We sell a modular fine boring head to machine shops. Its users need an extension post that carries our existing insert holders into bores too narrow or too deep for the head itself.

1. Bores: from 45 mm diameter, 60 mm deep. The slide of the head sets the post up to 4.5 mm off the spindle axis.
2. Slide: the seat is 70 mm along the travel and 32 mm across; stay inside it. It has four M5 threads, 48 x 16 mm apart and 12 mm deep, and two locating pins 6 g6, 6 mm high, 32 mm apart along the travel, one round and one diamond.
3. Each head comes with two ISO 4762 M5 x 16 screws, class 12.9. Pack two more of the same. They must enter the slide by at least 8 mm.
4. Holders: 8 to 12 mm thick, with 60 degree serrations underneath, 2.5 mm pitch, crests 0.5 mm wide. A 7 mm slot runs along the serrations, in a flat top face 18 mm wide.
5. Users must be able to set a holder anywhere along its slot with one hexagon key, without taking the post off. Nothing may stand more than 10 mm above the holder.
6. The clamping parts must stay on the post when no holder is fitted.
7. Cutting force: 300 N main and 100 N radial, level with the top of the holder, at up to 3,000 rpm. The post may give 0.01 mm at most there.
8. A refitted post must return within 0.03 mm. The holder's seat must be parallel to the slide within 0.05 mm.
9. Mass: 0.65 kg at most.
10. It works in coolant and steel chips, and is stored in ordinary tool cabinets. Its seats must stand years of holder changes.
11. Volume: 1,000 a year, in lots of 100 to 250.
12. Cost: upper middle of the market. Buyers pay for accuracy and stiffness, not for looks.

---

**What the cut asks of the post**

1. **Load cases.** The main force of 300 N acts level with the top of the thickest holder, 12 mm above the seat. I work at 3,500 rpm to leave a margin over the 3,000 asked. At 0.55 kg and 4.5 mm off the axis, the post pulls outward with 0.55 x 366² x 0.0045 = about 330 N. Strength will be easy; stiffness, repeatable seating and a safe clamp decide the design.

**Getting into a 45 mm bore**

2. **Post diameter: 32 mm.** Set 4.5 mm off the axis, the post sweeps 2 x (16 + 4.5) = 41 mm. That leaves 2 mm for chips at the tightest side of the smallest bore. A 36 mm post would be stiffer, but would sweep 45 mm and rub. Two flats, 28 mm apart, give the chips more room.

3. **Height: 78 mm from slide to tooth crests.** The four threads of the slide lie 25.3 mm from the axis, outside any post that enters the bore, so the post needs a flange, and the flange stays outside. With the flange 11.5 mm thick, the post stands 66.5 mm above it. Even with the crests 60 mm deep, the flange is still 6.5 mm from the work, so the R5 fillet at the root stays out of the bore too. More height would cost stiffness, since the bending grows with the cube of the length.

4. **Solid steel, in one piece.** The flattened round has a second moment of area of about 42,000 mm⁴ in its weaker direction. With 78.5 mm from flange to cutting edge, it bends 300 x 78.5³ / (3 x 210,000 x 42,000) = 0.0055 mm; shear brings this to about 0.006 mm.
   - Aluminium would give three times as much, 0.018 mm, and miss the limit.
   - Tungsten heavy metal is stiffer, but the same 67 cm³ would weigh over 1.1 kg.
   - A separate post fixed into a flange would save bar, but put another joint where the bending is greatest.

   I choose 42CrMo4, hardened to 40 to 45 HRC. The root stress is only 300 x 78.5 / 3,000 = 8 MPa; the hardness is there to protect the teeth and screw seats from dents.

**Coming back to the same place on the slide**

5. **Oblong flange, 63.5 x 28 mm.** It stays inside the 70 x 32 mm seat. A full round flange would overhang the sides. The post and flange share the same flats, so one cut makes both.

6. **Sunk screw seats.** Each M5 seat is 9 mm across and 5 mm deep, which leaves a 6.5 mm floor. A 16 mm screw then enters the slide by 9.5 mm, and its head is flush. On top of the full flange it would enter by only 4.5 mm. The seats pass the post with 4.8 mm to spare, enough for a long counterboring tool. The wall towards the flat is only 1.5 mm, but no screw load passes through it.

7. **Pins locate, screws hold.** Two 6 H7 holes, 7 mm deep, take the 6 mm high pins without bottoming. The largest play is 0.012 + 0.012 = 0.024 mm. At 8 kN a screw and a friction of 0.1, four screws resist 3.2 kN of sliding. At worst the radial force adds to the post's own outward pull, and with the main force they come to √(300² + 430²) = about 525 N. The holder's own pull comes on top, and its mass isn't given yet.

**Setting the holder without steps**

8. **Ten teeth along the travel of the slide.** The holder slides along them to any point of its slot, and their flanks carry the main cutting force by shape. Along the teeth only friction holds. The 60 degree flanks help: 12 kN of clamp force presses them together with 24 kN, which gives 2.4 kN of friction against 100 N of radial force and the holder's own outward pull.

9. **Flanks touch, crests do not.** The roots are 0.25 mm wide, so the holder's 0.5 mm crests stay 0.2 mm clear. Crests on the post are 0.5 mm wide too, without feather edges. They clear the holder's roots only if these are narrower than that; I must ask the buyer for their width. The outer flanks run on down to the flats, so the end teeth can bear on both sides under a holder wide enough to reach over them.

10. **One M6 screw on the axis.** M6 is the largest usual thread that passes a 7 mm slot with play. A fixed stud and nut would have to suit the 12 mm holder, and would stand about 12 mm above an 8 mm one. A screw head stands equally high on every holder.

11. **Screw length: 25 mm.** On a 12 mm holder it keeps 7.2 mm of full thread; a 20 mm screw would keep 2.2 mm. With no holder it reaches 22 mm below the crests, and the full thread goes to 24 mm, so it clamps before it can jam.

12. **A collar under the head.** A bare 10 mm head over a 7 mm slot touches only about 15 mm², or 800 MPa at 12 kN. A 15.5 mm collar spreads this over 71 mm², or 170 MPa. The head sits 4 mm deep in it, which keeps thread in the post and holds the top down to 9 mm above the holder. The collar is loose, since it must rise to let a holder in and then lie on top of it.

**Making it in lots of 100 to 250**

- **Body:** turned from sawn bar in two chuckings. The flange ends are arcs about the post axis, so turning makes them. About three quarters of the bar becomes chips; I accept this, since 1,000 a year would hardly carry a forging die.
- **Flats, holes and teeth:** milled and drilled before hardening. The grooves are open at both ends, so a 60 degree cutter runs straight through.
- **Grinding after hardening:** underside and locating holes first, then the teeth from them. This removes the distortion of the quench.
- **Collar:** turned and parted from bar, faced, hardened and tumbled.
- **Finish:** black oxide and oil, which hardly change the fits.
- **Bought:** one ISO 4762 M6 x 25 with a knurled head and two M5 x 16, all class 12.9 and black.

**Putting it together**

1. Wash the body; check height, locating holes and flanks.
2. Lay the collar on the crests, recess up.
3. Oil the M6 screw and run it in.
4. Drop the two M5 screws into the front seats, oil and pack.
5. The user sets the post on the pins and tightens four M5 screws, two of them from the head.
6. The user takes off screw and collar, lays the holder on the teeth, refits both, slides the holder to size and tightens to 12 N m.

**Check against the brief**

| Need | Verdict |
|---|---|
| 45 mm bore, 60 mm deep | Met: sweeps 41 mm; 66.5 mm from flange to crests |
| Slide seat, threads and pins | Met: 63.5 x 28 mm, on the given pattern |
| M5 screws 8 mm into the slide | Met: 9.5 mm |
| Holders of 8 to 12 mm | Met for thickness and top face: at least 7.2 mm of full thread; collar 15.5 mm on an 18 mm face. Open for the teeth: they seat only if the holder's roots are narrower than 0.5 mm |
| Set along the slot, one key | Met: 5 mm key |
| 10 mm above the holder | Met: 9 mm |
| Clamping parts stay on | Met: they clamp on the crests |
| 0.01 mm at 300 N | To be tested: 0.006 mm worked for the post, without the give of the joints |
| 3,000 rpm | To be worked out from each holder's mass and offset, then tested; the post's own joint is worked at 3,500, without the holder |
| Refit within 0.03 mm | Met at the pins: 0.024 mm at most. To be tested at the cutting edge, where any turn or tilt on the seat adds to it. Turn alone can give 0.024 x 20 / 16 = 0.03 mm at 20 mm from the post's axis, so edges further out can miss: the holes need a closer fit, or the post must be pressed to the same side of its pins each time |
| Seat parallel within 0.05 mm | Met if the grinding limits hold: 0.02 mm from the flanks and 0.01 mm from the underside |
| 0.65 kg | Met: 0.55 kg |
| Coolant, storage, years of changes | To be tested; black oxide protects only while oiled |
| 1,000 a year | Met by the processes chosen |
| Cost | Not shown: the grinding above all must be priced before release |

Three hazards stay open. The buyer must agree to put these warnings in the user's instructions:

- The post must not be run on its two packed screws alone. They pull 8 mm off centre, so the rear of the joint would not be pressed shut.
- A holder left loose can be thrown off, so the tool belongs inside a closed machine guard.
- A dent or chip on the teeth tilts the holder, so they need wiping at every change.

design.py (build123d, millimetres) builds the pieces and their assembly, and ends with product, the parts list, where each made piece names the folder of its shop programs. Its other words: bodies: what moves as one, the first standing still; joints: a tree, each at 0 in the pose drawn; after: joints that move first; holds_by: the pair that keeps a setting, or hand, or load; stops: copies that meet at the end of a range; order: each copy with the way it comes from, and how far; show: about six seconds of the product at work; stands: false if it is held, hung or bolted down; mounted: what a wall, door or bench holds; comes_out: pulls right out; hosted: borne by the machine named in part_of; part_of: the larger machine; yearly: how many are made in a year; spec: the ratings, loads, sizes and flows of such a product; turn: leaves its place by turning; tolerances: datums, sizes and fits that matter, by piece.

FILE: design.py
"""Serrated extension post: it is screwed to the slide of a fine boring head and carries an insert holder."""

from math import pi, radians, tan

from build123d import *


# Body: z = 0 is its ground underside
HEIGHT = 78
WIDTH = 28  # across the front flat and its twin at the rear
POST_D = 32
ROOT_R = 5
FLANGE_D = 63.5
FLANGE_T = 11.5
FLANGE_CHAMFER = 0.5
FOOT_CHAMFER = 1

TEETH = 10
PITCH = 2.5
FLANK_ANGLE = 30  # from upright; the rim and the long edges of the foot slope alike
SLOPE = tan(radians(FLANK_ANGLE))
LAND = 0.5
ROOT_LAND = 0.25  # ground with the flanks, 0.2 clear of the holder's crests
RIM_CHAMFER = 2  # high
VEE_DEPTH = (PITCH - LAND) / 2 / SLOPE  # to where the flanks would meet
TOOTH_DEPTH = VEE_DEPTH - ROOT_LAND / 2 / SLOPE
GROOVES = [(k - (TEETH - 2) / 2) * PITCH for k in range(TEETH - 1)]
CREST_SPAN = (TEETH - 1) * PITCH + LAND
BEVEL_DEPTH = (WIDTH - CREST_SPAN) / 2 / SLOPE  # the outer flanks run on down to the flats
HOLDER_T = 12  # the thickest holder, on which the clamp screw still has 7 of full thread

# Four seats for ISO 4762 M5 screws into the slide of the head; the rear two are empty until it is fitted
HOLES_X, HOLES_Y = 48, 16
HOLE_D = 5.5
SEAT_D, SEAT_DEPTH = 9, 5
EDGE_BREAK = 0.2
SINK_D, SINK_ANGLE = 6.2, 118  # clears the fillet under the head

# Two H7 holes in the underside take the slide's locating pins, 6 g6 x 6 high, one round and one diamond
DOWELS_X = 32
DOWEL_D, DOWEL_DEPTH = 6, 7
DOWEL_DRILL_D, DOWEL_DRILL_DEPTH = 5.7, 9  # runs on past the ground length
DOWEL_MOUTH_D = 6.8

# Thread M6 x 1 for the clamp screw, relieved where it crosses the teeth
THREAD_D, THREAD_PITCH, THREAD_DEPTH = 6, 1, 24
TAP_DEPTH = THREAD_DEPTH + 2.5 * THREAD_PITCH  # full thread and the tap's lead
CORE_D, CORE_DEPTH = THREAD_D - THREAD_PITCH, 29
RELIEF_D, RELIEF_DEPTH = 6.6, 2
DRILL_POINT = 140
POINT_SLOPE = tan(radians(90 - DRILL_POINT / 2))

# Collar, with a seat for an ISO 4762 M6 screw
COLLAR_D, COLLAR_H = 15.5, 7
COLLAR_CHAMFER = 0.4
COLLAR_SEAT_D, COLLAR_SEAT_DEPTH = 10.5, 4
COLLAR_HOLE_D = 6.6
COLLAR_SINK_D = 7.4  # clears the fillet under the head

# ISO 4762 screws, class 12.9; a head is as high as its thread is wide
FLANGE_SCREW = dict(d=5, length=16, head_d=8.5, key=4)
CLAMP_SCREW = dict(d=THREAD_D, length=25, head_d=10, key=5)
KNURLS, KNURL_DEPTH = 54, 0.15
TIGHT_ANGLE = 15

# Heights in the product, from the tips of the flange screws
SEAT_Z = FLANGE_SCREW["length"]
BASE_Z = SEAT_Z + SEAT_DEPTH - FLANGE_T
CREST_Z = BASE_Z + HEIGHT
HEAD_Z = CREST_Z + COLLAR_H - COLLAR_SEAT_DEPTH


def blind_hole(*steps):
    """A stepped hole down from the origin; each step is a diameter and a depth, and ends in a drill's point."""
    with BuildPart() as hole:
        with BuildSketch(Plane.XZ):
            for d, depth in steps:
                Polygon((0, 0), (0, -depth - d / 2 * POINT_SLOPE), (d / 2, -depth), (d / 2, 0), align=None)
        revolve(axis=Axis.Z)
    return hole.part


def make_body():
    post_r, flange_r, side = POST_D / 2, FLANGE_D / 2, WIDTH / 2
    tapped_hole = blind_hole((RELIEF_D, RELIEF_DEPTH), (THREAD_D, TAP_DEPTH), (CORE_D, CORE_DEPTH))
    dowel_hole = blind_hole((DOWEL_D, DOWEL_DEPTH), (DOWEL_DRILL_D, DOWEL_DRILL_DEPTH))
    with BuildPart() as body:
        # Turned post and flange
        with BuildSketch(Plane.XZ) as turned:
            Rectangle(flange_r, FLANGE_T, align=Align.MIN)
            chamfer(turned.vertices().sort_by_distance((flange_r, 0))[0], FOOT_CHAMFER)
            chamfer(turned.vertices().sort_by_distance((flange_r, FLANGE_T))[0], FLANGE_CHAMFER)
            Polygon((0, 0), (post_r, 0), (post_r, HEIGHT - RIM_CHAMFER), (post_r - RIM_CHAMFER * SLOPE, HEIGHT),
                    (0, HEIGHT), align=None)
            fillet(turned.vertices().sort_by_distance((post_r, FLANGE_T))[0], ROOT_R)
        revolve(axis=Axis.Z)

        # Flats, bevelled at head and foot
        with BuildSketch(Plane.YZ):
            Polygon((0, 0), (side - FOOT_CHAMFER * SLOPE, 0), (side, FOOT_CHAMFER), (side, HEIGHT - BEVEL_DEPTH),
                    (CREST_SPAN / 2, HEIGHT), (0, HEIGHT), align=None)
            mirror(about=Plane.YZ)
        extrude(amount=FLANGE_D, both=True, mode=Mode.INTERSECT)

        # Serration
        with BuildSketch(Plane.YZ), Locations([(y, HEIGHT - TOOTH_DEPTH / 2) for y in GROOVES]):
            Trapezoid(PITCH - LAND, TOOTH_DEPTH, 90 - FLANK_ANGLE, rotation=180)
        extrude(amount=POST_D, both=True, mode=Mode.SUBTRACT)

        # Screw seats
        with Locations((0, 0, FLANGE_T)), GridLocations(HOLES_X, HOLES_Y, 2, 2):
            CounterBoreHole(HOLE_D / 2, SEAT_D / 2, SEAT_DEPTH)
            CounterSinkHole(HOLE_D / 2, SEAT_D / 2 + EDGE_BREAK, counter_sink_angle=90)
            with Locations((0, 0, -SEAT_DEPTH)):
                CounterSinkHole(HOLE_D / 2, SINK_D / 2, counter_sink_angle=SINK_ANGLE)

        # Locating holes
        with Locations(-Plane.XY), GridLocations(DOWELS_X, 0, 2, 1):
            add(dowel_hole, mode=Mode.SUBTRACT)
            CounterSinkHole(DOWEL_D / 2, DOWEL_MOUTH_D / 2, DOWEL_DEPTH, counter_sink_angle=2 * FLANK_ANGLE)

        # Tapped hole
        with Locations((0, 0, HEIGHT)):
            add(tapped_hole, mode=Mode.SUBTRACT)
    return body.part


def make_collar():
    with BuildPart() as collar:
        with BuildSketch():
            Circle(COLLAR_D / 2)
        extrude(amount=COLLAR_H)
        chamfer(collar.edges().filter_by(GeomType.CIRCLE), COLLAR_CHAMFER)
        with Locations((0, 0, COLLAR_H)):
            CounterBoreHole(COLLAR_HOLE_D / 2, COLLAR_SEAT_D / 2, COLLAR_SEAT_DEPTH)
            with Locations((0, 0, -COLLAR_SEAT_DEPTH)):
                CounterSinkHole(COLLAR_HOLE_D / 2, COLLAR_SINK_D / 2, counter_sink_angle=90)
    return collar.part


def cap_screw(d, length, head_d, key, knurled=False):
    with BuildPart() as screw:
        with BuildSketch():
            Circle(head_d / 2)
        extrude(amount=d)
        crown_r = head_d / 10
        fillet(screw.edges().sort_by(Axis.Z)[-1], crown_r)
        with BuildSketch():
            Circle(d / 2)
        extrude(amount=-length)
        chamfer(screw.edges().sort_by(Axis.Z)[0], 0.12 * d)
        with BuildSketch(Plane.XY.offset(d)):
            RegularPolygon(key / 2, 6, major_radius=False, rotation=30)
        extrude(amount=-0.55 * d, mode=Mode.SUBTRACT)
        with Locations((0, 0, d)):  # the mouth of the socket is countersunk
            CounterSinkHole(key / 4, 0.6 * key, d / 2, counter_sink_angle=120)
        if knurled:
            with BuildSketch(), PolarLocations(head_d / 2, KNURLS):
                RegularPolygon(KNURL_DEPTH, 4)
            extrude(amount=d - crown_r, mode=Mode.SUBTRACT)
    return screw.part


def make_flange_screw():
    return cap_screw(**FLANGE_SCREW)


def make_clamp_screw():
    return cap_screw(**CLAMP_SCREW, knurled=True)


if __name__ == "__main__":
    body, collar, clamp_screw, flange_screw = make_body(), make_collar(), make_clamp_screw(), make_flange_screw()
    assembly = Compound(children=[
        Location((0, 0, BASE_Z)) * body,  # Body-1
        Location((0, 0, CREST_Z)) * collar,  # Collar-1
        Location((0, 0, HEAD_Z), TIGHT_ANGLE) * clamp_screw,  # Clamp screw-1
        Location((-HOLES_X / 2, -HOLES_Y / 2, SEAT_Z)) * flange_screw,  # Flange screw-1
        Location((HOLES_X / 2, -HOLES_Y / 2, SEAT_Z)) * flange_screw,  # Flange screw-2
    ])

MATERIAL, BLACK = "alloy steel 42CrMo4", "blackened steel"
SCREW = "ISO4762 M{d}x{length} 12.9"
UP = [0, 0, 1]
REACH = CREST_Z - (HEAD_Z - CLAMP_SCREW["length"])  # of the clamp screw below the crests, with no holder
OUT = 360 * REACH / THREAD_PITCH  # the screw is off its thread
OPEN = 360 * HOLDER_T / THREAD_PITCH  # it makes room for the thickest holder
GRAMS, RPM, SLIDE_TRAVEL = 550, 3500, 4.5  # the slide sets the post so far off the spindle's axis at most
CENTRIFUGAL = round(GRAMS / 1000 * (RPM * pi / 30) ** 2 * SLIDE_TRAVEL / 1000)
DOWELS = [[way * DOWELS_X / 2, 0, DOWEL_DEPTH / 2] for way in (-1, 1)]
FLANKS = [y + way * PITCH / 4 for y in (GROOVES[0] - PITCH, *GROOVES, GROOVES[-1] + PITCH) for way in (-1, 1)][1:-1]
GAUGE_Z = HEIGHT - VEE_DEPTH + PITCH / 4 / SLOPE  # here a tooth is as wide as a groove

product = {
    "name": "Serrated extension post for a boring head",
    "yearly": 1000,
    "part_of": "fine boring head",
    "stands": False,
    "mounted": ["Body-1", "Flange screw-1", "Flange screw-2"],
    "pieces": {
        "Body": {"folder": "body", "material": MATERIAL, "finish": BLACK},
        "Collar": {"folder": "collar", "material": MATERIAL, "finish": BLACK},
        "Clamp screw": {"bought": SCREW.format(**CLAMP_SCREW), "finish": BLACK},
        "Flange screw": {"bought": SCREW.format(**FLANGE_SCREW), "finish": BLACK, "hosted": True},
    },
    "bodies": {"post": ["Body-1"], "screw": ["Clamp screw-1"], "collar": ["Collar-1"]},
    "joints": [
        {"name": "clamp", "type": "screw", "on": "post", "moves": "screw", "at": [0, 0, CREST_Z], "axis": UP,
         "pitch": THREAD_PITCH, "range": [0, OUT], "comes_out": True, "holds_by": ["Clamp screw-1", "Collar-1"]},
        # The collar slides and turns on the shank of the screw, which stands in its thread in the post
        {"name": "lift", "type": "turn-slide", "on": "post", "moves": "collar", "at": [0, 0, CREST_Z], "axis": UP,
         "range": {"slide": [0, HOLDER_T], "turn": [0, 360]}, "after": {"clamp": OPEN}, "holds_by": "hand"},
    ],
    "stops": [
        {"joint": "clamp", "at": 0, "between": ["Clamp screw-1", "Collar-1"]},
        {"joint": "lift.slide", "at": 0, "between": ["Collar-1", "Body-1"]},
        {"joint": "lift.slide", "at": HOLDER_T, "between": ["Collar-1", "Clamp screw-1"]},
    ],
    "order": [
        {"put": ["Body-1"]},
        {"put": ["Collar-1"], "from": UP, "travel": 10},
        {"put": ["Clamp screw-1"], "from": UP, "travel": 30},
        {"put": ["Flange screw-1", "Flange screw-2"], "from": UP, "travel": 30},
    ],
    "show": [
        {"move": {"clamp": OPEN}, "seconds": 2},
        {"move": {"lift.slide": HOLDER_T}, "seconds": 1},
        {"move": {"lift.slide": 0}, "seconds": 1},
        {"move": {"clamp": 0}, "seconds": 2},
    ],
    "spec": {
        "size": [FLANGE_D, WIDTH, HEAD_Z + THREAD_D],
        "grams": GRAMS,
        "rpm": RPM,
        "mates": [["Flange screw-1", "M5"], ["Flange screw-2", "M5"], ["Body-1", f"holes {HOLES_X} x {HOLES_Y}"],
                  ["Body-1", f"locating pins {DOWEL_D} g6, {DOWELS_X} apart"],
                  ["Body-1", f"serration {PITCH} x {2 * FLANK_ANGLE}"]],
        "loads": [
            {"on": "Body-1", "newtons": 300, "way": [0, -1, 0], "at": [POST_D / 2, 0, CREST_Z]},
            {"on": "Body-1", "newtons": 100, "way": [-1, 0, 0], "at": [POST_D / 2, 0, CREST_Z]},
            {"on": "Body-1", "newtons": CENTRIFUGAL, "way": [1, 0, 0], "at": [POST_D / 2, 0, BASE_Z + HEIGHT / 2]},
            {"joint": "clamp", "newton_metres": 12},  # tightening torque
            {"on": "Collar-1", "newtons": 12000, "way": [0, 0, -1]},  # its clamp force on an oiled thread
        ],
    },
    "tolerances": {
        "Body": {
            "general": "ISO 2768-mK",
            "datums": [[0, 0, 0], *DOWELS],  # the underside and the two locating holes
            "features": [
                {"at": [0, 0, 0], "place": 0.005, "ra": 0.8},  # the underside is flat within 0.01
                *[{"at": at, "d": DOWEL_D, "size": "H7", "position": 0.01, "ra": 0.8} for at in DOWELS],
                # The holder seats on the flanks: each lies wholly in this band, for pitch, angle and direction
                *[{"at": [COLLAR_D / 2, y, GAUGE_Z], "place": 0.005, "ra": 0.8} for y in FLANKS],
                {"at": [COLLAR_D / 2, PITCH / 2, HEIGHT], "place": 0.05},  # the crests only clear its roots
                *[{"at": [hole.position.X, hole.position.Y, z], "d": d, "size": "H12", "position": 0.15}
                  for hole in GridLocations(HOLES_X, HOLES_Y, 2, 2)
                  for d, z in ((HOLE_D, (FLANGE_T - SEAT_DEPTH) / 2), (SEAT_D, FLANGE_T - SEAT_DEPTH / 2))],
            ],
        },
    },
}
